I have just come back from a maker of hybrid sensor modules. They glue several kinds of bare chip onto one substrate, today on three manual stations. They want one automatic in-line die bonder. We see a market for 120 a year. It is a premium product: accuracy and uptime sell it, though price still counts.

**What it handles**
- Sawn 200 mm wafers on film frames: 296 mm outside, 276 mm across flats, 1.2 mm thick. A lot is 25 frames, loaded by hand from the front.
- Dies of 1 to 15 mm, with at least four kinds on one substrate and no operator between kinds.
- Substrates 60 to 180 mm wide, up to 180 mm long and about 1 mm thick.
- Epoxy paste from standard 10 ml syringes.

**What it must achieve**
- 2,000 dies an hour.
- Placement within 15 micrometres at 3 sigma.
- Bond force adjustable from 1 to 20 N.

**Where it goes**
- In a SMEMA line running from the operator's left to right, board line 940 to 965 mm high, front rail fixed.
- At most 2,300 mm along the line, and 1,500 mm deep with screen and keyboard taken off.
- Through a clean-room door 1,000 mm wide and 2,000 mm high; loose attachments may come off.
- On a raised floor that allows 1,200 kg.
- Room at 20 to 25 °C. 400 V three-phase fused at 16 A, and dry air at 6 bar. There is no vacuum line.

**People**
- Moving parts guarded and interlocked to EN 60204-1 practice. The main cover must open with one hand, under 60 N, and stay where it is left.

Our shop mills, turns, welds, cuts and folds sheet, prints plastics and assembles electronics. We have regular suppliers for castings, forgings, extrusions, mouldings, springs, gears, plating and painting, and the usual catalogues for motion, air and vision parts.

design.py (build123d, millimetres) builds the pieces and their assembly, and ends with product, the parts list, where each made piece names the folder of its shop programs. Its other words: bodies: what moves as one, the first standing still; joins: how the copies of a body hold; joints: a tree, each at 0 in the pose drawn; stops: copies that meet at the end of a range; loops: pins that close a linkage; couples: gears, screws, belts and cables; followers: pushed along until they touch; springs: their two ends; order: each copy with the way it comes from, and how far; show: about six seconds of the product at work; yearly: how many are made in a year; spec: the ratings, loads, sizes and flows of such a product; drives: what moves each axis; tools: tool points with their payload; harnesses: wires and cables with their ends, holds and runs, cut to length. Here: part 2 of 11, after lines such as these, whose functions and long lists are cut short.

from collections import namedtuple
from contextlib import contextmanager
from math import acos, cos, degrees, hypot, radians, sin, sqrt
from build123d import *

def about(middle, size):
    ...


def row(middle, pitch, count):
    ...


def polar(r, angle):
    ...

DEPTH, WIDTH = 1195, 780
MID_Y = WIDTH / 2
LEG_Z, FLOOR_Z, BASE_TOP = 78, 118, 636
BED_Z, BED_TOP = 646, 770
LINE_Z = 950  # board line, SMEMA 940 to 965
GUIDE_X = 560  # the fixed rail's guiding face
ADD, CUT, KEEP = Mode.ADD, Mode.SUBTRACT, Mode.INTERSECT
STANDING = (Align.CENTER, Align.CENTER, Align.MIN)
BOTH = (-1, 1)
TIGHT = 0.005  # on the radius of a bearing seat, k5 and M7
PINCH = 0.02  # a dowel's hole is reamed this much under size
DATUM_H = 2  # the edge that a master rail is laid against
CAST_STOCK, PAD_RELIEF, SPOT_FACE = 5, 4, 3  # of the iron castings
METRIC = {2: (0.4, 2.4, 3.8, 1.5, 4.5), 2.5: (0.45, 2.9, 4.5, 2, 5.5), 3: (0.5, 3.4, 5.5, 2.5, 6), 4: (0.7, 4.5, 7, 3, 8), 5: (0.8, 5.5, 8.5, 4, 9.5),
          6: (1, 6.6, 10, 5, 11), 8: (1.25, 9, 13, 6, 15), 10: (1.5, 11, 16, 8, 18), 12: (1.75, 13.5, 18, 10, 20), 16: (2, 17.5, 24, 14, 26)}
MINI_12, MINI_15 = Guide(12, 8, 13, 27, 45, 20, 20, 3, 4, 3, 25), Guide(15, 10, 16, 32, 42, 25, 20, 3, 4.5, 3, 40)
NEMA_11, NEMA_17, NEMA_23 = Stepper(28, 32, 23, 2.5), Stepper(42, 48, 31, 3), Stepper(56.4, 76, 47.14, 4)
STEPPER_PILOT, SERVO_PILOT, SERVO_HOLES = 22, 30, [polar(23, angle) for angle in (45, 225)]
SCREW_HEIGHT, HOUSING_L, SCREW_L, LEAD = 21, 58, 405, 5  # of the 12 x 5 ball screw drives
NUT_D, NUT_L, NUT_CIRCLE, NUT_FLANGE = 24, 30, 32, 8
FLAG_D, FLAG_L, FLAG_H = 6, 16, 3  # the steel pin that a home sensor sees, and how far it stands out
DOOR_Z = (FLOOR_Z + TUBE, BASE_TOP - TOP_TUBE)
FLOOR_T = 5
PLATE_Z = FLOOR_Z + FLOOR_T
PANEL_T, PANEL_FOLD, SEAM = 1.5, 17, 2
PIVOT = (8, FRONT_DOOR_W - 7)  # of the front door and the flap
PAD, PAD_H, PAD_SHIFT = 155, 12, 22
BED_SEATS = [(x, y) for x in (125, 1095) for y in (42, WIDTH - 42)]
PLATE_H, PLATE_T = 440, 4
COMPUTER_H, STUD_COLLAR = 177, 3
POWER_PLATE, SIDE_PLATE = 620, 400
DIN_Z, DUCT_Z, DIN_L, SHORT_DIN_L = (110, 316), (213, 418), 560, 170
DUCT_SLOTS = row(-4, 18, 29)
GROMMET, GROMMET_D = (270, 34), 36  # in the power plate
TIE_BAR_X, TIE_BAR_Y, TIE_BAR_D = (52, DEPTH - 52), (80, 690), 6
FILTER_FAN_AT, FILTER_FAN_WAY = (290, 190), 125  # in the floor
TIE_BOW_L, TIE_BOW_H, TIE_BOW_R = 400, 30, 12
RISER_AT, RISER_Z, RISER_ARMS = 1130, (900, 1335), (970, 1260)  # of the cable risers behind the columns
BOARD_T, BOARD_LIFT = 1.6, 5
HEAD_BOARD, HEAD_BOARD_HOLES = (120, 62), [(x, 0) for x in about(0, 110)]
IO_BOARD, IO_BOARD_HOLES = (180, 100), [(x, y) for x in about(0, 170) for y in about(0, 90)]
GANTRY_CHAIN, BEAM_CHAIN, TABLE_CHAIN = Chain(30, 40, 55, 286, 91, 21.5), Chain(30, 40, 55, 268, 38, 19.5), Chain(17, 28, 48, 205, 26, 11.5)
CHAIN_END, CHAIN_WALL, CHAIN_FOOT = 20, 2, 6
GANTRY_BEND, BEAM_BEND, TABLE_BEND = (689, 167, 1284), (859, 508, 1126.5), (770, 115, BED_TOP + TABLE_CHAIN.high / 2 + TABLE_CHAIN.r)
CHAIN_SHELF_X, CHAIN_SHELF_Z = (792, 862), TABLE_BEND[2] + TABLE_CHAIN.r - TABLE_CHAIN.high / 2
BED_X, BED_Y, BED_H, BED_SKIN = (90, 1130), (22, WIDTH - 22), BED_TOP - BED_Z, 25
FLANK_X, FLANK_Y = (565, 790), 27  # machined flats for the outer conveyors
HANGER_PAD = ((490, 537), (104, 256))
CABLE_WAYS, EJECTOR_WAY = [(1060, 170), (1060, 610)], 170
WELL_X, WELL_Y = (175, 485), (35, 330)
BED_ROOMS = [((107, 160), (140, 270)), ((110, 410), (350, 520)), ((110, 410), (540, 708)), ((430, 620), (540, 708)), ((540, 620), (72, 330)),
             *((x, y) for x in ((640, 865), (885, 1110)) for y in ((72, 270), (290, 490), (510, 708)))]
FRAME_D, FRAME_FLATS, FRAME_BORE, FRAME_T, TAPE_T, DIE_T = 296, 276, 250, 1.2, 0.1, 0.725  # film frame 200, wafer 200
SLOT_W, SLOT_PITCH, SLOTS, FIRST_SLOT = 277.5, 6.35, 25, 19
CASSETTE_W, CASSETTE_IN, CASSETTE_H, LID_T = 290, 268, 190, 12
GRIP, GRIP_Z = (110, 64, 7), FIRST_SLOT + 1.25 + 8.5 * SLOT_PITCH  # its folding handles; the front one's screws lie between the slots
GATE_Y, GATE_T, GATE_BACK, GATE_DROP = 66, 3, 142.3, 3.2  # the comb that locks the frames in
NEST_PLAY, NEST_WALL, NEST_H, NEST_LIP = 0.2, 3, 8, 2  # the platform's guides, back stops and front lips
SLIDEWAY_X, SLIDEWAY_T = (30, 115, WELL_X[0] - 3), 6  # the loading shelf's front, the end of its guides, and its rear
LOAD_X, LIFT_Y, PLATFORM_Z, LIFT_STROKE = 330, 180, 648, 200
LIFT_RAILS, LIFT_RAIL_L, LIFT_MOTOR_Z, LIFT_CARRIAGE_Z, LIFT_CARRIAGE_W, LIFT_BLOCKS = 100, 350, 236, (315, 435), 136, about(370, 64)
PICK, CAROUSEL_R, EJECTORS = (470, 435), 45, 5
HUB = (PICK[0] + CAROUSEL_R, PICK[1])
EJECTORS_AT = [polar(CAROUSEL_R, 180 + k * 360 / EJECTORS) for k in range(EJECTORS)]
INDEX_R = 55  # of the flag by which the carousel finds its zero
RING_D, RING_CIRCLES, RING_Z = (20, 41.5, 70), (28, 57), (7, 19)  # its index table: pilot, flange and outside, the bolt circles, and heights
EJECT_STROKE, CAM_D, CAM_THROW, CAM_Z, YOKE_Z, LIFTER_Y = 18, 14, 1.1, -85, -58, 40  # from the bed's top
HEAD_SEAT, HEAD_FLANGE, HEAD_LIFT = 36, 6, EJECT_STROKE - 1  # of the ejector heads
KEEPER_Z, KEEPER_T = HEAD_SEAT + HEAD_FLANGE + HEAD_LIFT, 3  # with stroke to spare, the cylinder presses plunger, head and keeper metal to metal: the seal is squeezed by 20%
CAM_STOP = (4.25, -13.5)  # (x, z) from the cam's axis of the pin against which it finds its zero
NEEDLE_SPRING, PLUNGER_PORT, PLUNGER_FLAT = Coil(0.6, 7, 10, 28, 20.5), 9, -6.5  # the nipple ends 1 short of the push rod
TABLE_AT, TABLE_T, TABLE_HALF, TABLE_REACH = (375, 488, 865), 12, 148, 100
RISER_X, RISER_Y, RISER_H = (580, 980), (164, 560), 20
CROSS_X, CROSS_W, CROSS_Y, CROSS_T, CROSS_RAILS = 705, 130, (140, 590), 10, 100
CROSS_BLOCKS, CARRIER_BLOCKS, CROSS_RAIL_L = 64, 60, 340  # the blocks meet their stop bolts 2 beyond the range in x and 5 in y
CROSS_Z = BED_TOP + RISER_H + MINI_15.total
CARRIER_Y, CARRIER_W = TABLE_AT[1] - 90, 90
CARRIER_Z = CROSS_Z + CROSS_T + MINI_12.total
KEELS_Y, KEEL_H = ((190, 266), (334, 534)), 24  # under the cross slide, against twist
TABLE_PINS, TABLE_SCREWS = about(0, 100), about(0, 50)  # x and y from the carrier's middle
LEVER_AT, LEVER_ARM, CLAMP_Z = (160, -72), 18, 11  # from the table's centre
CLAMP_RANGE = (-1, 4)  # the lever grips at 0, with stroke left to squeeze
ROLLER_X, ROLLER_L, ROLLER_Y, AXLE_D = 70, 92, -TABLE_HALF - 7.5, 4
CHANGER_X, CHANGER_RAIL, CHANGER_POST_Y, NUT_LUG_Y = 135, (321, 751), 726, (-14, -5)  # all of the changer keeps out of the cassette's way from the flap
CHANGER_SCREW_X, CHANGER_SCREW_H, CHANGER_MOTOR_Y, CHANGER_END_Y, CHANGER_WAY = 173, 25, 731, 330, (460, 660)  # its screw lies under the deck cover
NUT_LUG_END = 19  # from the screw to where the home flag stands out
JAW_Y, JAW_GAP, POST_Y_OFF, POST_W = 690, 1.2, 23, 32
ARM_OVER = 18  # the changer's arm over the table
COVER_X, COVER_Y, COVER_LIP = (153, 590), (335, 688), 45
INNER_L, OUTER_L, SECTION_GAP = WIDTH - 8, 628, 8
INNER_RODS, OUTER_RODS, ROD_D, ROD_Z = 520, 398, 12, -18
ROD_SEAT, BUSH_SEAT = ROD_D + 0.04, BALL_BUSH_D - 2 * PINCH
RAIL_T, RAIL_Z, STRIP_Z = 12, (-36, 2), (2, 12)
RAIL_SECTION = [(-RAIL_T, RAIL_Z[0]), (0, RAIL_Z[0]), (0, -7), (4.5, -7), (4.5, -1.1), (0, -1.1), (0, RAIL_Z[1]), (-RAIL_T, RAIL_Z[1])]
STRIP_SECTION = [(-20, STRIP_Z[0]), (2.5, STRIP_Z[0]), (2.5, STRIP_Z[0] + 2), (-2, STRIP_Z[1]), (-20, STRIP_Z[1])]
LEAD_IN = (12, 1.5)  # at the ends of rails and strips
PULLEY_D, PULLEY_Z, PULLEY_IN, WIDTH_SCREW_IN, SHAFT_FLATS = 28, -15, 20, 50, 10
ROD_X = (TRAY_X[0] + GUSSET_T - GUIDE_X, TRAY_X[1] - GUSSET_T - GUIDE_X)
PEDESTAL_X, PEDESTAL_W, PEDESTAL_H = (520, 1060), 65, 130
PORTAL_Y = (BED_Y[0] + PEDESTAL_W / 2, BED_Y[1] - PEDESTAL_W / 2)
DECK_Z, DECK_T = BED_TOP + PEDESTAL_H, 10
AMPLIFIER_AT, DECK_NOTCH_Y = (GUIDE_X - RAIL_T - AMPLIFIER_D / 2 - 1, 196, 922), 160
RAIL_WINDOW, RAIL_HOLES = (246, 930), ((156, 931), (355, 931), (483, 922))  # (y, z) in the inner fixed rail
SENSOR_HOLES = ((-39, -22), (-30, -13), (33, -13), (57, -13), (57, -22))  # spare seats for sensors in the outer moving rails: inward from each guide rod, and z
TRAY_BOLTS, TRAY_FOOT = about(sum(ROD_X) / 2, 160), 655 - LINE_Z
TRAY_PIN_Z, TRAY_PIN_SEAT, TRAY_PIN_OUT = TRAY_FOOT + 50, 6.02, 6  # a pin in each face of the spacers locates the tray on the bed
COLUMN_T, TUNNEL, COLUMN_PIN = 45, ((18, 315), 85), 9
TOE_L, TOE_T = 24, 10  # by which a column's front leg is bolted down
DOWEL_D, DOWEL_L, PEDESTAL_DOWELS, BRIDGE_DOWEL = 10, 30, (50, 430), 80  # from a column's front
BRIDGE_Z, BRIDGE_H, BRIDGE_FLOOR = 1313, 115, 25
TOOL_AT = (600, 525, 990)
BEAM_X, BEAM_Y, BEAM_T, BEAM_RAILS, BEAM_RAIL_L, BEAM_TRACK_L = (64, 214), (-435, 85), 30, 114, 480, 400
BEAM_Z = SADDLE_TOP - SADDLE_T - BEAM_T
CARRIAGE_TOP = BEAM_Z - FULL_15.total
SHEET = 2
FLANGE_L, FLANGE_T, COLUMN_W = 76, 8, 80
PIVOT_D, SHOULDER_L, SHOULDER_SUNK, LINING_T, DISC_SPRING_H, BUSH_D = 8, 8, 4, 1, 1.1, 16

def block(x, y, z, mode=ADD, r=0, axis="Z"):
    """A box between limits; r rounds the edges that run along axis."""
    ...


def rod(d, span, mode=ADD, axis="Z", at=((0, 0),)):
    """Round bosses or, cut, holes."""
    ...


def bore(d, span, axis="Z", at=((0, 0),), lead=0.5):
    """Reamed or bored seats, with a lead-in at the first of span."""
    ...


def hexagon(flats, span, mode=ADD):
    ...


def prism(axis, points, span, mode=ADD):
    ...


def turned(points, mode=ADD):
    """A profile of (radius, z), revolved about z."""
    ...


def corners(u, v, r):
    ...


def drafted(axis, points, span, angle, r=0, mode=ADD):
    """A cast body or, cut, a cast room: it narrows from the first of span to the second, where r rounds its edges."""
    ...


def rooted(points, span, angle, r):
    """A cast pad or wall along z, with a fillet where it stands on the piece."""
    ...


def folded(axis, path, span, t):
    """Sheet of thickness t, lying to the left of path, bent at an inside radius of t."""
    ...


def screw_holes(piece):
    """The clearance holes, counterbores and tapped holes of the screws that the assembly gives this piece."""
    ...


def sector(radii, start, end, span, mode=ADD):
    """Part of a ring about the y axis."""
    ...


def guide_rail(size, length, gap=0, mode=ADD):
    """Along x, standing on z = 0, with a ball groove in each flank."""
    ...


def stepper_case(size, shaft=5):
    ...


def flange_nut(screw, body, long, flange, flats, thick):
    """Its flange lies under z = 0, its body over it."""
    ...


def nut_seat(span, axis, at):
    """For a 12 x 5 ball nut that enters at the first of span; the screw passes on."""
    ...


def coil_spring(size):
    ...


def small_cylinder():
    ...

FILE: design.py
def make_hidden_hinge_door_leaf():
    with BuildPart() as part:
        block((PANEL_T - PIVOT[0], 0), (-12, 3), (0.05, 20))
        rod(9, (0.05, 20))
        rod(5.1, (0, 20), CUT)
    return part.part


def make_levelling_foot():
    with BuildPart() as part:
        turned([(0, 0), (37.5, 0), (37.5, 10, 3), (16, 20), (8, 22), (8, 125), (0, 125)])
        hexagon(24, (LEG_Z - PAD_H - 8, LEG_Z - PAD_H))
    return part.part


def make_damping_mat():
    with BuildPart() as part:
        block(about(0, PAD), about(0, PAD), (0, 8))
    return part.part


def make_foot_plate():
    with BuildPart() as part:
        block(about(0, PAD - 15), about(0, PAD - 15), (0, PAD_H - 8), r=2)
    return part.part


# ---- Electrics and air. Units stand on z = 0, the face of their plate, with y up ----

def mounting_plate(wide):
    folded("X", [(0, -50), (0, 0), (PLATE_H, 0)][::-1], about(0, wide - 4 * PLATE_T), PLATE_T)
    folded("Y", [(wide / 2, -40), (wide / 2, 0), (-wide / 2, 0), (-wide / 2, -40)], (2 * PLATE_T, PLATE_H), PLATE_T)


def top_hat_rail(length):
    half = [(13.5, 0), (13.5, 6.5), (17.5, 6.5), (17.5, 7.5), (12.5, 7.5), (12.5, 1)]
    prism("X", half + [(-y, z) for y, z in half[::-1]], about(0, length))


def rail_device(wide, high, deep):
    """A stepped housing that snaps on a top hat rail, EN 60715 35 x 7.5."""
    half = [(0, 7.5), (17.6, 7.5), (17.6, 6.4), (17, 6.4), (17.8, 3), (high / 2, 3), (high / 2, deep - 18), (22.5, deep - 18), (22.5, deep)]
    prism("X", half[1:] + [(-y, z) for y, z in half[:0:-1]], about(0, wide))


def grooves(places, wide, span, z):
    """Seams or vent slots along y."""
    with Locations(*((x, sum(span) / 2, z[0]) for x in places)):
        Box(wide, span[1] - span[0], z[1] - z[0], align=STANDING, mode=CUT)


def breaker(poles):
    rail_device(17.5 * poles, 85, 75)
    prism("X", [(-6, 75), (4, 75), (12, 83), (8, 85)], about(0, 17.5 * poles - 6))


def power_supply():
    rail_device(62, 124, 125)
    grooves(row(0, 9, 6), 4, about(0, 34), (122, 125))


def flanged_unit(wide, high, deep):
    block(about(0, wide), about(0, high + 28), (0, 3))
    block(about(0, wide), about(0, high), (3, deep))


def make_power_plate():
    with BuildPart() as part:
        mounting_plate(POWER_PLATE)
        rod(GROMMET_D, (-PLATE_T, 0), CUT, at=[GROMMET])
        screw_holes("Power plate")
    return part.part


def make_drive_plate():
    with BuildPart() as part:
        mounting_plate(SIDE_PLATE)
        screw_holes("Drive plate")
    return part.part


def make_air_plate():
    with BuildPart() as part:
        mounting_plate(SIDE_PLATE)
        screw_holes("Air plate")
    return part.part


def make_top_hat_rail():
    with BuildPart() as part:
        top_hat_rail(DIN_L)
        screw_holes("Top hat rail")
    return part.part


def make_driver_rail():
    with BuildPart() as part:
        top_hat_rail(SHORT_DIN_L)
        screw_holes("Driver rail")
    return part.part


def make_wiring_duct():
    with BuildPart() as part:
        block(about(0, DIN_L), about(0, 30), (0, 60))
        block(about(0, DIN_L), about(0, 26), (2, 60), CUT)
        with Locations(*((x, 0, 8) for x in DUCT_SLOTS)):
            Box(11, 30, 52, align=STANDING, mode=CUT)
        screw_holes("Wiring duct")
    return part.part


def make_main_breaker():
    with BuildPart() as part:
        breaker(3)
    return part.part


def make_branch_breaker():
    with BuildPart() as part:
        breaker(1)
    return part.part


def make_contactor():
    with BuildPart() as part:
        rail_device(45, 70, 85)
        rod(6, (62, 67), CUT, at=[(x, y) for x in row(0, 10.5, 4) for y in about(0, 58)])
    return part.part


def make_safety_relay():
    with BuildPart() as part:
        rail_device(22.5, 100, 115)
    return part.part


def make_circuit_protector():
    with BuildPart() as part:
        rail_device(36, 90, 98)
    return part.part


def make_mains_filter():
    with BuildPart() as part:
        rail_device(70, 120, 100)
    return part.part


def make_control_supply():
    with BuildPart() as part:
        power_supply()
    return part.part


def make_stepper_supply():
    with BuildPart() as part:
        power_supply()
    return part.part


def make_terminal_strip():
    with BuildPart() as part:
        rail_device(125, 60, 45)
        grooves(row(0, 10.4, 11), 1.5, about(0, 45), (42, 45))
    return part.part


def make_stepper_driver():
    with BuildPart() as part:
        rail_device(45, 110, 115)
    return part.part


def make_servo_drive():
    with BuildPart() as part:
        flanged_unit(50, 150, 135)
        grooves(row(0, 8, 5), 3, (25, 65), (132, 135))
        screw_holes("Servo drive")
    return part.part


def make_computer():
    with BuildPart() as part:
        flanged_unit(400, 290, COMPUTER_H)
        with Locations(*((x, y, 90) for x in about(0, 400) for y in row(-65, 16, 8))):
            Box(6, 8, 120, mode=CUT)
        for z in (75, 125):
            block((-203, -200), (10, 130), about(z, 42))
        screw_holes("Computer")
    return part.part


def make_valve_island():
    with BuildPart() as part:
        flanged_unit(150, 90, 60)
        grooves(row(-10, 10, 12), 1.5, about(0, 90), (55, 60))
        screw_holes("Valve island")
    return part.part


def make_filter_regulator():
    with BuildPart() as part:
        flanged_unit(90, 50, 60)
        rod(40, (-125, -25), axis="Y", at=[(0, 36)])
        rod(34, (25, 70), axis="Y", at=[(0, 36)])
        rod(40, (60, 78))
        block((22, 44), (-55, -25), (22, 50))  # the dump valve's coil
        screw_holes("Filter regulator")
    return part.part


def make_filter_fan():
    """Snaps into the floor from below, and blows in the air that leaves by the rear panel's vents."""
    with BuildPart() as part:
        body, room = about(0, FILTER_FAN_WAY - 0.4), about(0, FILTER_FAN_WAY - 4)
        block(about(0, 148), about(0, 148), (-6, 0), r=6)
        block(body, body, (0, 58), r=3)
        for side in BOTH:
            prism("Y", [(side * room[1], FLOOR_T), (side * (body[1] + 0.8), FLOOR_T), (side * room[1], FLOOR_T + 12)], about(0, 60))
        block(room, room, (-3, 33), CUT, r=2)
        with Locations(*((0, y, -6) for y in row(0, 16, 7))):
            Box(108, 10, 3, align=STANDING, mode=CUT)
        rod(114, (33, 58), CUT)
        rod(44, (36, 58))
        for size in ((116, 5), (5, 116)):
            block(*(about(0, side) for side in size), (55, 58))
    return part.part


def make_inlet_gland():
    with BuildPart() as part:
        rod(32, (-12, 28))
        hexagon(38, (0, 6))
        rod(21, (-12, 28), CUT)
    return part.part


def make_grommet():
    with BuildPart() as part:
        r = GROMMET_D / 2
        turned([(r - 3, -PLATE_T - 2, 1), (r + 3, -PLATE_T - 2), (r + 3, -PLATE_T), (r, -PLATE_T), (r, 0), (r + 3, 0), (r + 3, 2), (r - 3, 2, 1)])
    return part.part


def make_cable_bush():
    with BuildPart() as part:
        r = BUSH_D / 2 + 0.3
        turned([(4.3, -FLANGE_T), (r, -FLANGE_T), (r, 0), (r + 2, 0), (r + 2, 1), (4.3, 1)])
    return part.part


def make_earth_screw():
    """The ring terminal lies between the work and its captive washer."""
    with BuildPart() as part:
        rod(5, (-5, 1.5))
        rod(10, (1.5, 2.5))
        hexagon(8, (2.5, 6))
    return part.part


def make_earth_stud():
    """The ring terminal lies between its collar and its washer."""
    with BuildPart() as part:
        rod(12, (-STUD_COLLAR, 0))
        rod(5, (0, 9))
        rod(10, (1.5, 2.5))
        hexagon(8, (2.5, 7))
    return part.part


def bare_board(size, holes):
    block(about(0, size[0]), about(0, size[1]), (0, BOARD_T))
    rod(3.2, (0, BOARD_T), CUT, at=holes)


def board_frame(size, holes):
    """Bears the board all round its edge, clear of the metal."""
    block(about(0, size[0] + 2), about(0, size[1] + 2), (0, BOARD_LIFT), r=2)
    block(about(0, size[0] - 5), about(0, size[1] - 5), (0, BOARD_LIFT), CUT, r=3)
    rod(8, (0, BOARD_LIFT), at=holes)
    rod(METRIC[3][1], (0, BOARD_LIFT), CUT, at=holes)


def make_machine_board():
    with BuildPart() as part:
        bare_board(IO_BOARD, IO_BOARD_HOLES)
    return part.part


def make_machine_board_frame():
    with BuildPart() as part:
        board_frame(IO_BOARD, IO_BOARD_HOLES)
    return part.part


def make_head_board():
    with BuildPart() as part:
        bare_board(HEAD_BOARD, HEAD_BOARD_HOLES)
    return part.part


def make_head_board_frame():
    with BuildPart() as part:
        board_frame(HEAD_BOARD, HEAD_BOARD_HOLES)
    return part.part


def make_tie_bar():
    with BuildPart() as part:
        rod(TIE_BAR_D, (-FLOOR_T, DOOR_Z[1] - PLATE_Z))
    return part.part


def make_tie_bow():
    with BuildPart() as part:
        start, end = about(0, TIE_BOW_L)
        with BuildLine(Plane.XZ) as path:
            FilletPolyline((start, 0), (start, TIE_BOW_H), (end, TIE_BOW_H), (end, 0), radius=TIE_BOW_R)
        with BuildSketch() as section:
            with Locations((start, 0)):
                Circle(TIE_BAR_D / 2)
        sweep(section.sketch, path.line)
    return part.part


def make_cable_riser():
    with BuildPart() as part:
        (front, rear), (low, high), root = (RISER_AT - 24, RISER_AT + 16), RISER_Z, PEDESTAL_X[1] - 35
        arms = [point for z in RISER_ARMS[::-1] for point in ((front, z + 15, 5), (root, z + 15, 5), (root, z - 15, 5), (front, z - 15, 5))]
        prism("Y", [(front, low, 5), (rear, low, 5), (rear, high, 5), (front, high, 5), *arms], about(0, 3))
        screw_holes("Cable riser")
    return part.part


def make_chain_shelf():
    """Its two feet stand on the cross slide, beyond the ends of the rail."""
    with BuildPart() as part:
        foot, level = CROSS_Z + CROSS_T, CHAIN_SHELF_Z - SHEET
        folded("Y", [(CROSS_X + 44, foot), (CHAIN_SHELF_X[0], foot), (CHAIN_SHELF_X[0], level), (CHAIN_SHELF_X[1], level)], (TABLE_BEND[1] - 16, CROSS_Y[1]), SHEET)
        for y in ((0, CROSS_Y[0]), (CROSS_Y[0] + 33, CROSS_Y[1] - 73)):
            block((CROSS_X, CROSS_X + 73), y, (foot, foot + SHEET), CUT, r=4)
        screw_holes("Chain shelf")
    return part.part


def make_chain_arm():
    """Hangs from the head carriage's rear edge, and carries the chain's moving end."""
    with BuildPart() as part:
        level = BEAM_BEND[2] - BEAM_CHAIN.r - BEAM_CHAIN.high / 2 - SHEET - TOOL_AT[2] - CARRIAGE_TOP
        folded("Y", [(0, 0), (0, level), (50, level)], (-85, 0), SHEET)
        screw_holes("Chain arm")
    return part.part


def chain_strand(size, z, long, sole=None):
    """Links from the bend toward -x, and the end bracket with its strain relief. Where the chain lies on its side, the bracket has a foot whose sole lies at that y."""
    inside = about(0, size.wide - 4 * CHAIN_WALL)
    block((-long, 0), about(0, size.wide), about(z, size.high))
    block((-long, 0), inside, about(z, size.high - 2 * CHAIN_WALL), CUT)
    with Locations(*((x, 0, z) for x in row(-long / 2, size.high, max(1, int(long // size.high))))):
        Box(size.high / 2, inside[1] - inside[0], size.high, mode=CUT)
    block((-long - CHAIN_END, -long), about(0, size.wide), about(z, size.high))
    if sole:
        block((-long - CHAIN_END, -long), sorted((0, sole)), about(z, size.high))
        block((-long - CHAIN_END - 2 * CHAIN_FOOT, -long), (sole - CHAIN_FOOT, sole) if sole > 0 else (sole, sole + CHAIN_FOOT), about(z, size.high))
    rod(size.bore, (-long - CHAIN_END, -long), CUT, "X", [(0, z)])


def chain_bend(size):
    """The links that lie in the half turn about the y axis."""
    for high, wide, mode in ((size.high, size.wide, ADD), (size.high - 2 * CHAIN_WALL, size.wide - 4 * CHAIN_WALL, CUT)):
        sector(about(size.r, high), 90, 270, about(0, wide), mode)
    for angle in row(180, 30, 6):
        sector(about(size.r, size.high + 2), *about(angle, 15), about(0, size.wide - 4 * CHAIN_WALL), CUT)


def make_gantry_chain_strand():
    with BuildPart() as part:
        chain_strand(GANTRY_CHAIN, -GANTRY_CHAIN.r, GANTRY_CHAIN.fixed, GANTRY_BEND[2] - BRIDGE_Z - PAD_RELIEF)
        screw_holes("Gantry chain strand")
    return part.part


def make_gantry_chain_bend():
    with BuildPart() as part:
        chain_bend(GANTRY_CHAIN)
        chain_strand(GANTRY_CHAIN, GANTRY_CHAIN.r, GANTRY_CHAIN.moving, GANTRY_BEND[2] - TOOL_AT[2] - BEAM_Z - BEAM_T)
        screw_holes("Gantry chain bend")
    return part.part


def make_beam_chain_strand():
    with BuildPart() as part:
        chain_strand(BEAM_CHAIN, -BEAM_CHAIN.r, BEAM_CHAIN.fixed)
        screw_holes("Beam chain strand")
    return part.part


def make_beam_chain_bend():
    with BuildPart() as part:
        chain_bend(BEAM_CHAIN)
        chain_strand(BEAM_CHAIN, BEAM_CHAIN.r, BEAM_CHAIN.moving)
        screw_holes("Beam chain bend")
    return part.part


def make_table_chain_strand():
    with BuildPart() as part:
        chain_strand(TABLE_CHAIN, -TABLE_CHAIN.r, TABLE_CHAIN.fixed)
        screw_holes("Table chain strand")
    return part.part


def make_table_chain_bend():
    with BuildPart() as part:
        chain_bend(TABLE_CHAIN)
        chain_strand(TABLE_CHAIN, TABLE_CHAIN.r, TABLE_CHAIN.moving)
        screw_holes("Table chain bend")
    return part.part


# ---- Bed, cassette lift, ejector, wafer table and changer ----

def bed_casting():
    """As it leaves the sand, parted at its top face."""
    with BuildPart() as part:
        parting = BED_H + CAST_STOCK
        drafted("Z", corners(BED_X, BED_Y, 12), (parting, PAD_RELIEF), 1)
        for x, y in BED_ROOMS:
            drafted("Z", corners(x, y, 20), (PAD_RELIEF, BED_H - BED_SKIN), 2, 8, CUT)
        drafted("Z", corners((WELL_X[0] - 2, WELL_X[1] + 2), (WELL_Y[0] - 2, WELL_Y[1] + 2), 20), (PAD_RELIEF, parting + 1), 1, mode=CUT)
        for d, places in ((EJECTOR_WAY, [HUB]), (70, CABLE_WAYS)):
            with Locations(*places):
                Cone(d / 2 + 4, d / 2, parting, align=STANDING, mode=CUT)
        for x, y in (HANGER_PAD, *((about(x, 54), about(y, 30)) for x, y in BED_SEATS)):
            rooted(corners(x, y, 6), (PAD_RELIEF, -CAST_STOCK), 5, 2.5)
        for y in RISER_Y:
            rooted(corners((RISER_X[0] - 3, RISER_X[1] + 3), about(y, 44), 6), (parting, parting + RISER_H + DATUM_H), 3, 3)
    return part.part


def bed_faces():
    """(the way it looks, x, y, z) of the stock that is milled off each machined face."""
    x, y, top, rail = (BED_X[0] - 10, BED_X[1] + 10), (BED_Y[0] - 10, BED_Y[1] + 10), BED_H + 40, BED_H + RISER_H
    (near, far), along = (about(middle, 44) for middle in RISER_Y), (RISER_X[0] - 3, RISER_X[1] + 3)
    return [("-Z", x, y, (-20, 0)),
            *(("+Z", x, band, (BED_H, top)) for band in ((y[0], near[0]), (near[1], far[0]), (far[1], y[1]))),
            *(("+Z", end, y, (BED_H, top)) for end in ((x[0], along[0]), (along[1], x[1]))),
            ("+Z", x, y, (rail + DATUM_H, top)), ("+Z", x, (RISER_Y[0] - MINI_15.wide / 2, y[1]), (rail, top)),
            ("-Y", FLANK_X, (y[0], FLANK_Y), (-20, top)), ("+Y", FLANK_X, (WIDTH - FLANK_Y, y[1]), (-20, top))]


def make_bed():
    with BuildPart() as part:
        add(bed_casting())
        for _, *stock in bed_faces():
            block(*stock, CUT)
        bore(DOWEL_D - PINCH, (BED_H, BED_H - DOWEL_L / 2 - 2), at=[(PEDESTAL_X[0] + x, y) for x in PEDESTAL_DOWELS for y in PORTAL_Y])
        for flank, side in zip((FLANK_Y, WIDTH - FLANK_Y), BOTH):
            bore(TRAY_PIN_SEAT, (flank, flank - side * (TRAY_PIN_OUT + 3)), "Y", [(GUIDE_X + x, LINE_Z + TRAY_PIN_Z - BED_Z) for x in TRAY_BOLTS])
        screw_holes("Bed")
    return part.part


def make_lift_hanger():
    with BuildPart() as part:
        block((0, 30), about(0, 140), (-30, 0))
        screw_holes("Lift hanger")
    return part.part


def make_lift_upright():
    with BuildPart() as part:
        high = (LIFT_MOTOR_Z - 10 - BED_Z, 0)
        block((0, 15), about(0, 140), high)
        block((-DATUM_H, 0), (-70, -(LIFT_RAILS + MINI_15.wide) / 2), high)
        screw_holes("Lift upright")
    return part.part


def make_lift_rail():
    with BuildPart() as part:
        guide_rail(MINI_15, LIFT_RAIL_L)
        screw_holes("Lift rail")
    return part.part


def make_lift_screw():
    with BuildPart() as part:
        turned([(0, 28), (4, 28), (4, HOUSING_L), (6, HOUSING_L), (6, 328), (0, 328)])
        block((3.5, 5), about(0, 8), (28, 40), CUT)
    return part.part


def make_lift_carriage():
    with BuildPart() as part:
        high = LIFT_CARRIAGE_Z[1] - LIFT_CARRIAGE_Z[0]
        block((-25, 0), about(0, LIFT_CARRIAGE_W), (0, high))
        block((0, 11), about(0, 44), (0, high))
        nut_seat((0, high), "Z", (MINI_15.total - SCREW_HEIGHT, 0))
        screw_holes("Lift carriage")
    return part.part


def make_lift_cheek():
    with BuildPart() as part:
        top = PLATFORM_Z - 10 - LIFT_CARRIAGE_Z[0]
        prism("Y", [(-25, 10), (0, 10), (0, top), (-255, top), (-255, top - 25), (-70, top - 80, 30), (-25, 120, 30)], about(0, 8))
        screw_holes("Lift cheek")
    return part.part


def make_lift_platform():
    """To be loaded it stands with its lips level with the loading shelf. The cassette slides in between the guides as far as the back stops, and drops behind the lips."""
    with BuildPart() as part:
        x, y = CASSETTE_W / 2 + NEST_PLAY, FRAME_FLATS / 2 + NEST_PLAY
        block(about(0, 2 * (x + NEST_WALL)), about(0, 2 * (y + NEST_WALL)), (-10, 0), r=15)
        block(about(0, 170), about(0, 90), (-10, 0), CUT, r=12)
        block((CASSETTE_W / 2 - 8, CASSETTE_W), about(0, LIFT_RAILS + 24), (-10, 0), CUT, r=5.5)  # clears the stop bolt
        for side in BOTH:
            block(about(0, 200), about(side * 105, 12), (-10, 0), CUT, r=5.5)
            prism("Z", [(u, side * (y + v)) for u, v in ((-130, NEST_WALL), (-130, NEST_WALL - 1), (-110, 0), (130, 0), (130, NEST_WALL))], (0, NEST_H))
            block((x, x + NEST_WALL), (side * 97, side * 125), (0, NEST_H))
            block((-x, -x - NEST_WALL), (side * 97, side * 125), (0, NEST_LIP))
        screw_holes("Lift platform")
    return part.part


def make_loading_shelf():
    """The cassette is set down on it behind the flap, and its flared guides lead it to the platform."""
    with BuildPart() as part:
        (front, middle, rear), y = SLIDEWAY_X, FRAME_FLATS / 2 + 0.5
        half = [(front, y + 10), (middle, y + 10), (middle, y - 4, 6.5), (rear, y - 4, 4)]
        prism("Z", half + [(u, -v, *r) for u, v, *r in half[::-1]], (0, SLIDEWAY_T))
        for side in BOTH:
            prism("Z", [(u, side * (y + v)) for u, v in ((front, 10), (front, 7), (front + 30, 0), (middle, 0), (middle, 10))], (SLIDEWAY_T, SLIDEWAY_T + NEST_H))
        screw_holes("Loading shelf")
    return part.part


def make_cassette_side():
    """Frame slots 200."""
    with BuildPart() as part:
        block((CASSETTE_IN / 2, CASSETTE_W / 2), about(0, FRAME_FLATS), (0, CASSETTE_H))
        with Locations(*((0, 0, FIRST_SLOT + k * SLOT_PITCH) for k in range(SLOTS))):
            Box(SLOT_W, FRAME_FLATS, 2.5, align=STANDING, mode=CUT)
        block((CASSETTE_IN / 2, GATE_BACK + 0.3), about(GATE_Y, GATE_T + 0.5), (0, CASSETTE_H), CUT)
        screw_holes("Cassette side")
    return part.part

def make_cassette_plate():
    """Floor and lid alike; the carrying handle folds flush into the lid's pocket."""
    with BuildPart() as part:
        block(about(0, CASSETTE_IN), about(0, FRAME_FLATS), (0, LID_T))
        for x in about(0, 162):
            block(about(x, 76), about(0, 200), (0, LID_T), CUT, r=20)
        block(about(0, GRIP[1] + 2), about(0, GRIP[0] + 2), (LID_T - GRIP[2], LID_T), CUT, r=7)
        screw_holes("Cassette plate")
    return part.part


def make_folding_handle():
    with BuildPart() as part:
        long, wide, high = GRIP
        block(about(0, long - 4), about(0, wide - 4), (2, high), r=12)
        block(about(0, long - 20), about(0, wide - 20), (2, high), CUT, r=5)
        block(about(0, long), about(0, wide), (0, 2), r=7)
        screw_holes("Folding handle")
    return part.part


def make_frame_gate():
    """Standing on its foot, it has a notch at every slot. When the cassette is picked up it drops on its lower lug, and a tooth bars each frame."""
    with BuildPart() as part:
        edge, low, high = CASSETTE_IN / 2 + 0.2, LID_T + GATE_DROP, CASSETTE_H - LID_T - 0.5
        prism("Y", [(edge, 0, -3.4), (GATE_BACK, 0, -3.4), (GATE_BACK, CASSETTE_H - 2), (edge, CASSETTE_H - 2), (edge, high), (edge - 4, high), (edge - 4, high - 3), (edge, high - 3),
                    (edge, low + 2), (edge - 4, low + 2), (edge - 4, low), (edge, low)], about(0, GATE_T))
        with Locations(*((edge, 0, FIRST_SLOT - 0.3 + k * SLOT_PITCH) for k in range(SLOTS))):
            Box(SLOT_W - 2 * edge + 1, GATE_T, 3.1, align=STANDING, mode=CUT)
    return part.part


def make_cassette_sensor():
    return make_substrate_sensor()


def make_cylinder_switch():
    with BuildPart() as part:
        block(about(0, 18), about(0, 6), (0, 3))
        screw_holes("Cylinder switch")
    return part.part


def make_cassette_stop_bar():
    with BuildPart() as part:
        rod(8, (0, CASSETTE_H - 2 * LID_T))
        screw_holes("Cassette stop bar")
    return part.part


def make_film_frame():
    with BuildPart() as part:
        rod(FRAME_D, (TAPE_T, TAPE_T + FRAME_T))
        block(about(0, FRAME_FLATS), about(0, FRAME_FLATS), (0, 2), KEEP)
        rod(FRAME_BORE, (0, 2), CUT)
        for x in (-60.4, 63.5):
            prism("Z", [(x, 129), (x + 5, 139), (x - 5, 139)], (0, 2), CUT)
    return part.part


def make_dicing_tape():
    with BuildPart() as part:
        rod(FRAME_FLATS - 2, (0, TAPE_T))
    return part.part


def make_wafer():
    with BuildPart() as part:
        rod(200, (TAPE_T, TAPE_T + DIE_T))
        prism("Z", [(0, 99), (2, 101), (-2, 101)], (0, 1), CUT)
    return part.part


def make_ejector_base():
    with BuildPart() as part:
        rod(EJECTOR_WAY + 30, (0, 8))
        block(about(0, NEMA_17.side + 2), about(0, NEMA_17.side + 2), (0, 8), CUT, r=5.5)
        rod(RING_D[2] + 0.04, (RING_Z[0], 8), CUT)
        bore(16 - PINCH, (8, 0), at=[(-CAROUSEL_R, 0)])
        screw_holes("Ejector base")
    return part.part


def make_index_motor_case():
    """The motor hangs under the housing of the crossed roller bearing."""
    with BuildPart() as part:
        block(about(0, NEMA_17.side), about(0, NEMA_17.side), (-NEMA_17.long, RING_Z[0]), r=4)
        rod(RING_D[2], (RING_Z[0], RING_Z[1] - 0.5))
        rod(RING_D[1] + 0.1, (RING_Z[0] + 3, RING_Z[1]), CUT)
        screw_holes("Index motor case")
    return part.part


def make_index_motor_shaft():
    """The output flange, which is the bearing's inner ring."""
    with BuildPart() as part:
        rod(RING_D[1], (RING_Z[0] + 3.05, RING_Z[1]))
        rod(RING_D[0], (RING_Z[1] - 3.5, RING_Z[1]), CUT)
        screw_holes("Index motor shaft")
    return part.part


def make_carousel():
    """Its hub is centred by a spigot, and screwed down on the index table's flange."""
    with BuildPart() as part:
        seat, spigot = RING_Z[1], RING_D[0] / 2 - 0.01
        turned([(0, seat - 3), (spigot, seat - 3, -0.5), (spigot, seat), (19, seat, -0.5), (19, 26), (CAROUSEL_R + 16, 26, -0.5), (CAROUSEL_R + 16, HEAD_SEAT, -0.5), (10, HEAD_SEAT),
                (10, KEEPER_Z, -0.5), (0, KEEPER_Z)])
        bore(FLAG_D - PINCH, (HEAD_SEAT, 26), at=[(INDEX_R, 0)])
        bore(14, (HEAD_SEAT, 26), at=EJECTORS_AT)
        screw_holes("Carousel")
    return part.part


def make_head_keeper():
    """The raised head's flange comes up to it, so that the push rod lifts the needle and not the head."""
    with BuildPart() as part:
        rod(2 * (CAROUSEL_R + 17), (0, KEEPER_T))
        rod(25.5, (0, KEEPER_T), CUT, at=EJECTORS_AT)
        screw_holes("Head keeper")
    return part.part


def make_ejector_head():
    """Its flange lies on the carousel; the cap's O-ring lies in the thread's relief."""
    with BuildPart() as part:
        turned([(2.5, -24), (6.97, -24, -0.5), (6.97, 0), (15, 0, -0.3), (15, HEAD_FLANGE, -0.3), (12, HEAD_FLANGE), (12, 26), (9.1, 26), (9.1, 28), (10, 28), (10, 34, -0.6), (2.5, 34)])
        bore(8, (34, -20), lead=0.3)
    return part.part


def make_ejector_cap():
    with BuildPart() as part:
        turned([(10.3, 0, -0.3), (12, 0), (12, 16, 0.8), (0, 16), (0, 14.5), (10, 14.5), (10, 2.5), (10.3, 2.5)])
        rod(1, (14.5, 16), CUT, at=[(0, 0), *(polar(4, a) for a in range(0, 360, 60))])
    return part.part


def make_cap_seal():
    with BuildPart() as part:
        Torus(9.75, 0.75)
    return part.part


def make_needle_holder():
    with BuildPart() as part:
        turned([(0, -3.5), (2.4, -3.5, -0.3), (2.4, 0), (3.98, 0, -0.6), (3.98, 40, -0.3), (2.7, 40), (2.7, 50, -0.5), (0, 50)])
        rod(0.75, (44.5, 50), CUT)
        block((2, 4), about(0, 8), (-3.5, 50), CUT)  # vacuum passes along the flat
    return part.part


def make_needle_spring():
    with BuildPart() as part:
        coil_spring(NEEDLE_SPRING)
    return part.part


def make_needle():
    with BuildPart() as part:
        turned([(0, 0), (0.35, 0), (0.35, 14.5), (0.05, 17), (0, 17)])
    return part.part


def make_plunger():
    with BuildPart() as part:
        top = 11 - YOKE_Z
        turned([(0, -8), (5.015, -8, -0.4), (5.015, 0), (8, 0), (8, 16), (5.98, 16), (5.98, top - 1.2, -0.3), (4, top - 1.2), (4, top), (0, top)])
        bore(4, (-8, PLUNGER_PORT - 4), lead=0.3)
        rod(5.5, (PLUNGER_PORT - 4, top), CUT)
        block((-9, PLUNGER_FLAT), about(0, 12), about(PLUNGER_PORT, 11), CUT)
        rod(5, (PLUNGER_FLAT, 0), CUT, "X", [(0, PLUNGER_PORT)])
    return part.part


def make_plunger_seal():
    with BuildPart() as part:
        Torus(4.75, 0.75)
    return part.part


def make_push_rod():
    with BuildPart() as part:
        long = 11 - (CAM_Z + CAM_D / 2 - CAM_THROW)
        turned([(0, 0), (1.98, 0, -0.3), (1.98, long, -0.3), (0, long)])
    return part.part


def make_needle_cam():
    with BuildPart() as part:
        rod(CAM_D, (8, 21), at=[(CAM_THROW, 0)])
        bore(5.02, (8, 21), lead=0.3)
        screw_holes("Needle cam")
    return part.part


def make_ejector_yoke():
    with BuildPart() as part:
        prism("X", [(-18, 0), (LIFTER_Y + 12, 0), (LIFTER_Y + 12, -8), (-15, -8), (-15, -46), (-18, -46)], about(0, 32))
        bore(10, (0, -8), lead=0.3)
        rod(STEPPER_PILOT + 0.1, (-18, -15), CUT, "Y", [(0, CAM_Z - YOKE_Z)])
        bore(3 - PINCH, (-15, -18), "Y", [(CAM_STOP[0], CAM_Z - YOKE_Z + CAM_STOP[1])], lead=0.3)
        screw_holes("Ejector yoke")
    return part.part


def make_ejector_cylinder():
    with BuildPart() as part:
        block(about(0, 25), about(0, 25), (-38, 0), r=3)
        rod(6.1, (-38, -6), CUT)
        screw_holes("Ejector cylinder")
    return part.part


def make_ejector_cylinder_rod():
    with BuildPart() as part:
        rod(6, (YOKE_Z, -8 - EJECT_STROKE))
        screw_holes("Ejector cylinder rod")
    return part.part


def make_table_x_rail():
    with BuildPart() as part:
        guide_rail(MINI_15, RISER_X[1] - RISER_X[0])
        screw_holes("Table x rail")
    return part.part


def make_table_y_rail():
    with BuildPart() as part:
        guide_rail(MINI_12, CROSS_RAIL_L)
        screw_holes("Table y rail")
    return part.part


def make_cross_slide():
    with BuildPart() as part:
        long = (0, CROSS_Y[1] - CROSS_Y[0])
        block(about(0, CROSS_W), long, (0, CROSS_T))
        block((-CROSS_W / 2, -(CROSS_RAILS + MINI_12.wide) / 2), long, (CROSS_T, CROSS_T + DATUM_H))
        for near, far in KEELS_Y:
            block(about(0, CROSS_W), (near - CROSS_Y[0], far - CROSS_Y[0]), (-KEEL_H, 0))
        screw_holes("Cross slide")
    return part.part


def make_nut_bracket():
    with BuildPart() as part:
        block((-30, 0), about(0, 62), (-18, CROSS_Z - BED_TOP - SCREW_HEIGHT))
        bore(NUT_D + 0.2, (0, -30), "X")
        screw_holes("Nut bracket")
    return part.part


def make_table_carrier():
    with BuildPart() as part:
        high = TABLE_AT[2] - TABLE_T - CARRIER_Z
        block(about(0, CROSS_W), about(0, CARRIER_W), (0, high))
        block(about(0, 44), about(0, CARRIER_W), (-7, 0))
        nut_seat(about(0, CARRIER_W)[::-1], "Y", (0, SCREW_HEIGHT - MINI_12.total))
        bore(6 - PINCH, (high, high - 10), at=[(x, 0) for x in TABLE_PINS], lead=0.3)
        screw_holes("Table carrier")
    return part.part


def make_wafer_table():
    """Its tail reaches under the conveyor to the carrier; the changer's jaw runs in the groove."""
    with BuildPart() as part:
        end, (near, far) = CROSS_X + CROSS_W / 2 + 18 - TABLE_AT[0], about(CARRIER_Y - TABLE_AT[1], CARRIER_W)
        prism("Z", [(-155, -TABLE_HALF, 4), (200, -TABLE_HALF), (220, near, 10), (end, near, 4), (end, far, 4), (end - 138, far, 20), (200, TABLE_HALF, 10), (-155, TABLE_HALF, 4)], (-TABLE_T, 0))
        rod(FRAME_BORE, (-TABLE_T, 0), CUT)
        block(about(0, 24), about(0, 2 * TABLE_HALF), (-3.5, 0), CUT)
        bore(6.02, (-TABLE_T, 0), at=[(CROSS_X - TABLE_AT[0] + x, CARRIER_Y - TABLE_AT[1]) for x in TABLE_PINS], lead=0.3)
        screw_holes("Wafer table")
    return part.part


def make_frame_guide():
    with BuildPart() as part:
        prism("Y", [(0, 0), (14, 0), (14, 5), (-3.5, 5), (-3.5, 2), (0, 2)], about(0, 140))
        screw_holes("Frame guide")
    return part.part


def make_frame_stop():
    with BuildPart() as part:
        prism("Z", [(16, 0), (75, 0, 10), (100, -18, 6), (125, -18, 4), (125, 10, 4), (16, 10)], about(0, 6))
        rod(4.5, about(0, 6), CUT, at=[(110, -4)])
        screw_holes("Frame stop")
    return part.part


def make_knurled_screw():
    with BuildPart() as part:
        rod(4, (-12, 0))
        rod(16, (0, 3.5))
    return part.part


def make_roller_holder():
    with BuildPart() as part:
        block(about(0, ROLLER_L + 17), (-4.5, 7.5), (-8, 3.5))
        block(about(0, ROLLER_L + 1), (-8, 4.5), (-8, 3.5), CUT)
        rod(AXLE_D + 0.05, about(0, ROLLER_L + 17), CUT, "X")
        screw_holes("Roller holder")
    return part.part


def make_entry_roller():
    with BuildPart() as part:
        rod(8, about(0, ROLLER_L))
        rod(AXLE_D + 0.2, about(0, ROLLER_L), CUT)
    return part.part


def make_roller_axle():
    with BuildPart() as part:
        rod(AXLE_D, about(0, ROLLER_L + 17))
        chamfer(part.edges().filter_by(GeomType.CIRCLE), 0.4)
    return part.part


def make_clamp_lever():
    with BuildPart() as part:
        nose = FRAME_FLATS / 2 - LEVER_AT[0]
        prism("Z", [(-6, -6, 4), (26, -6, 3), (26, 6, 3), (6, 6, 3.5), (nose + 10, 38, 3), (nose, 38, 3), (nose, 28, 3), (-6, 4, 3.5)], (0, 4))
        bore(4, (4, 0), lead=0.3)
        block(about(LEVER_ARM, 8), about(0, 3.1), (0, 4), CUT, r=1.5)
    return part.part


def make_shoulder_screw():
    with BuildPart() as part:
        turned([(0, -6), (1.5, -6), (1.5, 0), (1.98, 0), (1.98, 4.2), (4, 4.2), (4, 7), (0, 7)])
    return part.part


def make_clamp_cylinder_mount():
    with BuildPart() as part:
        block(about(0, 28), (0, 10), (0, 19))
        rod(8, (0, 10), CUT, "Y", [(0, CLAMP_Z)])
        screw_holes("Clamp cylinder mount")
    return part.part


def make_clamp_cylinder():
    with BuildPart() as part:
        turned([(0, -62), (6, -62), (6, 0), (4, 0), (4, 10), (2.05, 10), (2.05, CLAMP_RANGE[0] - 20), (0, CLAMP_RANGE[0] - 20)])
    return part.part


def make_clamp_cylinder_rod():
    with BuildPart() as part:
        rod(4, (-20, 34))
        hexagon(7, (26, 28))  # the lock nut that comes on the rod
    return part.part


def make_rod_end():
    with BuildPart() as part:
        block(about(0, 8), (-5, 14), (-6, 4))
        rod(4, (5, 14), CUT, "Y")
        bore(3 - PINCH, (4, -6), lead=0.3)
    return part.part


def make_changer_rail():
    with BuildPart() as part:
        guide_rail(MINI_12, CHANGER_RAIL[1] - CHANGER_RAIL[0])
        screw_holes("Changer rail")
    return part.part


def make_changer_post():
    """Its lug reaches under the deck cover to the lead screw's nut."""
    with BuildPart() as part:
        reach, level = CHANGER_SCREW_X - CHANGER_X, CHANGER_SCREW_H - MINI_12.total
        block(about(0, 30), about(0, POST_W), (0, TABLE_AT[2] + ARM_OVER - BED_TOP - MINI_12.total))
        block((0, reach + NUT_LUG_END), NUT_LUG_Y, (0, 2 * level))
        rod(10.2, NUT_LUG_Y, CUT, "Y", [(reach, level)])
        bore(FLAG_D - PINCH, (reach + NUT_LUG_END, reach), "X", [(sum(NUT_LUG_Y) / 2, level)], lead=0.3)
        screw_holes("Changer post")
    return part.part


def make_changer_motor_mount():
    """The motor stands on its +y face; foot and home sensor's wall are on the other, where the nut's flange dips in."""
    with BuildPart() as part:
        block((-21, 31), (-8, 0), (0, CHANGER_SCREW_H + 21))
        block(about(0, 30), (-30, 0), (0, 6))
        block((23, 31), (-21, 0), (0, CHANGER_SCREW_H + 7))
        for d, span in ((STEPPER_PILOT + 0.1, (-8, 0)), (25, (-8, -4))):
            rod(d, span, CUT, "Y", [(0, CHANGER_SCREW_H)])
        screw_holes("Changer motor mount")
    return part.part


def make_changer_end_bearing():
    with BuildPart() as part:
        block((-22, 7), (-8, 0), (0, CHANGER_SCREW_H + 7))
        bore(5.1, (0, -8), "Y", [(0, CHANGER_SCREW_H)])
        screw_holes("Changer end bearing")
    return part.part


def make_changer_motor_case():
    with BuildPart() as part:
        stepper_case(NEMA_17._replace(long=40), 8)
        screw_holes("Changer motor case")
    return part.part


def make_changer_screw():
    with BuildPart() as part:
        rod(8, (-10, CHANGER_MOTOR_Y - CHANGER_END_Y - 1))
        rod(5, (0, CHANGER_MOTOR_Y - CHANGER_END_Y + 8))
    return part.part


def make_changer_nut():
    with BuildPart() as part:
        flange_nut(8, 10.1, 11, 22, 12, 3.5)
        screw_holes("Changer nut")
    return part.part


def make_changer_arm():
    with BuildPart() as part:
        (front, rear), heel = about(CHANGER_X - LOAD_X, 30), CHANGER_POST_Y + POST_W / 2 - JAW_Y - POST_Y_OFF
        prism("Z", [(front, -15, 3), (15, -15, 3), (15, 15, 3), (rear, 15, 8.5), (rear, heel, 3), (front, heel, 3)], (0, 8))
        rod(5, (0, 8), CUT, at=[(0, -4)])
        screw_holes("Changer arm")
    return part.part


def make_lower_jaw():
    with BuildPart() as part:
        prism("X", [(0, -2.6), (38, -2.6), (38, ARM_OVER), (30, ARM_OVER), (30, -0.1), (2, -0.1), (0, -1)], about(0, 20))
        screw_holes("Lower jaw")
    return part.part


def make_upper_jaw():
    with BuildPart() as part:
        prism("X", [(0, 1), (2, 0), (29.5, 0), (29.5, 8), (12, 8), (12, 2), (0, 2)], about(0, 20))
        rod(4, (0, 8), CUT, at=[(0, POST_Y_OFF - 4)])
    return part.part


def make_jaw_cylinder():
    with BuildPart() as part:
        small_cylinder()
        screw_holes("Jaw cylinder")
    return part.part


def make_jaw_cylinder_rod():
    with BuildPart() as part:
        rod(4, (-16, 22))
    return part.part


def make_deck_cover():
    """Its front edge is folded up to keep the gripper's hose off the lead screw."""
    with BuildPart() as part:
        folded("Y", [(COVER_X[0], COVER_LIP), (COVER_X[0], 0), (COVER_X[1], 0)], COVER_Y, 1.5)
        fillet(part.edges().filter_by(Axis.Z).group_by(Axis.X)[-1] + part.edges().filter_by(Axis.X).group_by(Axis.Z)[-1], 5)
        rod(138, (0, 1.5), CUT, at=[HUB])
        screw_holes("Deck cover")
    return part.part


def make_edge_trim():
    with BuildPart() as part:
        turned([(67.5, -1.5), (73, -1.5), (73, 0), (69, 0), (69, 1.5), (73, 1.5), (73, 3), (67.5, 3)])
    return part.part


# ---- Conveyors, bond stage and tool bank ----

def conveyor_rail(length, rods, rod_bore, nuts=()):
    """An extrusion whose guiding face is x = 0; the belt glides on the ledge, which is milled off at the pulleys."""
    prism("Y", RAIL_SECTION, about(0, length))
    for y in about(0, length):
        block((0, 5), about(y, 2 * PULLEY_IN + 36), RAIL_Z, CUT)
    for side, y in zip(BOTH, about(0, length)):
        prism("Z", [(0, y), (-LEAD_IN[1], y), (0, y - side * LEAD_IN[0])], (-2, RAIL_Z[1]), CUT)
    pulleys = [(y, PULLEY_Z) for y in about(0, length - 2 * PULLEY_IN)]
    bore(24 - 2 * TIGHT, (0, -7), "X", pulleys)
    rod(20, (-RAIL_T, 0), CUT, "X", pulleys)
    rod(rod_bore, (0, -RAIL_T), CUT, "X", [(y, ROD_Z) for y in about(0, rods)])
    if nuts:
        rod(10.1, (-RAIL_T, 0), CUT, "X", [(side * (length / 2 - WIDTH_SCREW_IN), PULLEY_Z) for side in nuts])


def guide_strip(length):
    prism("Y", STRIP_SECTION, about(0, length))
    for side, y in zip(BOTH, about(0, length)):
        prism("X", [(y, STRIP_Z[0]), (y, STRIP_Z[0] + LEAD_IN[1]), (y - side * LEAD_IN[0], STRIP_Z[0])], (-2, 3), CUT)


def belt(centres, d, wide):
    """Round two pulleys on the y axis."""
    with BuildSketch() as loop:
        SlotCenterToCenter(centres, d + 2, rotation=90)
        SlotCenterToCenter(centres, d, rotation=90, mode=CUT)
    extrude(loop.sketch, wide)


def pedestal_casting():
    """An I-section with a post under each bolt, parted at its web."""
    with BuildPart() as part:
        long = PEDESTAL_X[1] - PEDESTAL_X[0]
        for side in about(0, PEDESTAL_W):
            drafted("Y", corners((-TOE_L, long), (-CAST_STOCK, PEDESTAL_H + CAST_STOCK), 3), (0, side), 1)
            for x in ((22, 78), (122, 258), (302, 493)):
                drafted("Y", corners(x, (22, 92), 14), (side, side / 4), 3, 6, CUT)
    return part.part


def make_pedestal():
    with BuildPart() as part:
        add(pedestal_casting())
        block((-TOE_L - 1, PEDESTAL_X[1]), about(0, 2 * PEDESTAL_W), (0, PEDESTAL_H), KEEP)
        bore(6 - 0.75 * PINCH, (PEDESTAL_H, PEDESTAL_H - 10), at=[(COLUMN_PIN, 0)], lead=0.3)
        bore(DOWEL_D + 0.02, (0, DOWEL_L / 2 + 2), at=[(PEDESTAL_DOWELS[0], 0)])
        block(about(PEDESTAL_DOWELS[1], DOWEL_D + 4), about(0, DOWEL_D + 0.04), (0, DOWEL_L / 2 + 2), CUT, r=5)  # a slot, so that the dowels' distance may stray
        screw_holes("Pedestal")
    return part.part


def make_conveyor_deck():
    with BuildPart() as part:
        half = [(-32, 306), (ROD_X[0], 306, 5.5), (ROD_X[0], INNER_L / 2), (273, INNER_L / 2), (273, 306, 5.5), (370, 306, 5)]
        prism("Z", half + [(x, -y, *r) for x, y, *r in half[::-1]], (0, DECK_T))
        block((-50, -10), about(DECK_NOTCH_Y - MID_Y, 20), (0, DECK_T), CUT, 8.5)  # for the force sensor's cable
        screw_holes("Conveyor deck")
    return part.part


def make_rod_post():
    with BuildPart() as part:
        block(about(0, 10), about(0, 34), (0, 34))
        screw_holes("Rod post")
    return part.part


def make_inner_fixed_rail():
    with BuildPart() as part:
        conveyor_rail(INNER_L, INNER_RODS, ROD_SEAT)
        block((-RAIL_T, 0), about(RAIL_WINDOW[0] - MID_Y, 22), about(RAIL_WINDOW[1] - LINE_Z, 12), CUT, 5.5, "X")
        rod(5.5, (-RAIL_T, 0), CUT, "X", [(y - MID_Y, z - LINE_Z) for y, z in RAIL_HOLES])
        screw_holes("Inner fixed rail")
    return part.part


def make_inner_moving_rail():
    with BuildPart() as part:
        conveyor_rail(INNER_L, INNER_RODS, BUSH_SEAT, (1,))
        screw_holes("Inner moving rail")
    return part.part


def make_outer_fixed_rail():
    with BuildPart() as part:
        conveyor_rail(OUTER_L, OUTER_RODS, ROD_SEAT)
        screw_holes("Outer fixed rail")
    return part.part


def make_outer_moving_rail():
    with BuildPart() as part:
        conveyor_rail(OUTER_L, OUTER_RODS, BUSH_SEAT, BOTH)
        rod(4, (-RAIL_T, 0), CUT, "X", [(side * (OUTER_RODS / 2 - y), z) for side in BOTH for y, z in SENSOR_HOLES])
        screw_holes("Outer moving rail")
    return part.part


def make_inner_guide_strip():
    with BuildPart() as part:
        guide_strip(INNER_L)
        screw_holes("Inner guide strip")
    return part.part


def make_outer_guide_strip():
    with BuildPart() as part:
        guide_strip(OUTER_L)
        screw_holes("Outer guide strip")
    return part.part


def make_rail_end_cap():
    with BuildPart() as part:
        prism("Y", [(-20, STRIP_Z[1], 3), (-20, -20, 3), (-15, -20), (-15, RAIL_Z[0] - 1, 3), (7, RAIL_Z[0] - 1, 3), (7, -2, 1), (-LEAD_IN[1], -2), (-LEAD_IN[1], STRIP_Z[1])], about(0, 2))
        screw_holes("Rail end cap")
    return part.part


def make_guide_rod():
    with BuildPart() as part:
        rod(ROD_D, ROD_X)
        chamfer(part.edges().filter_by(GeomType.CIRCLE), 0.5)
        screw_holes("Guide rod")
    return part.part
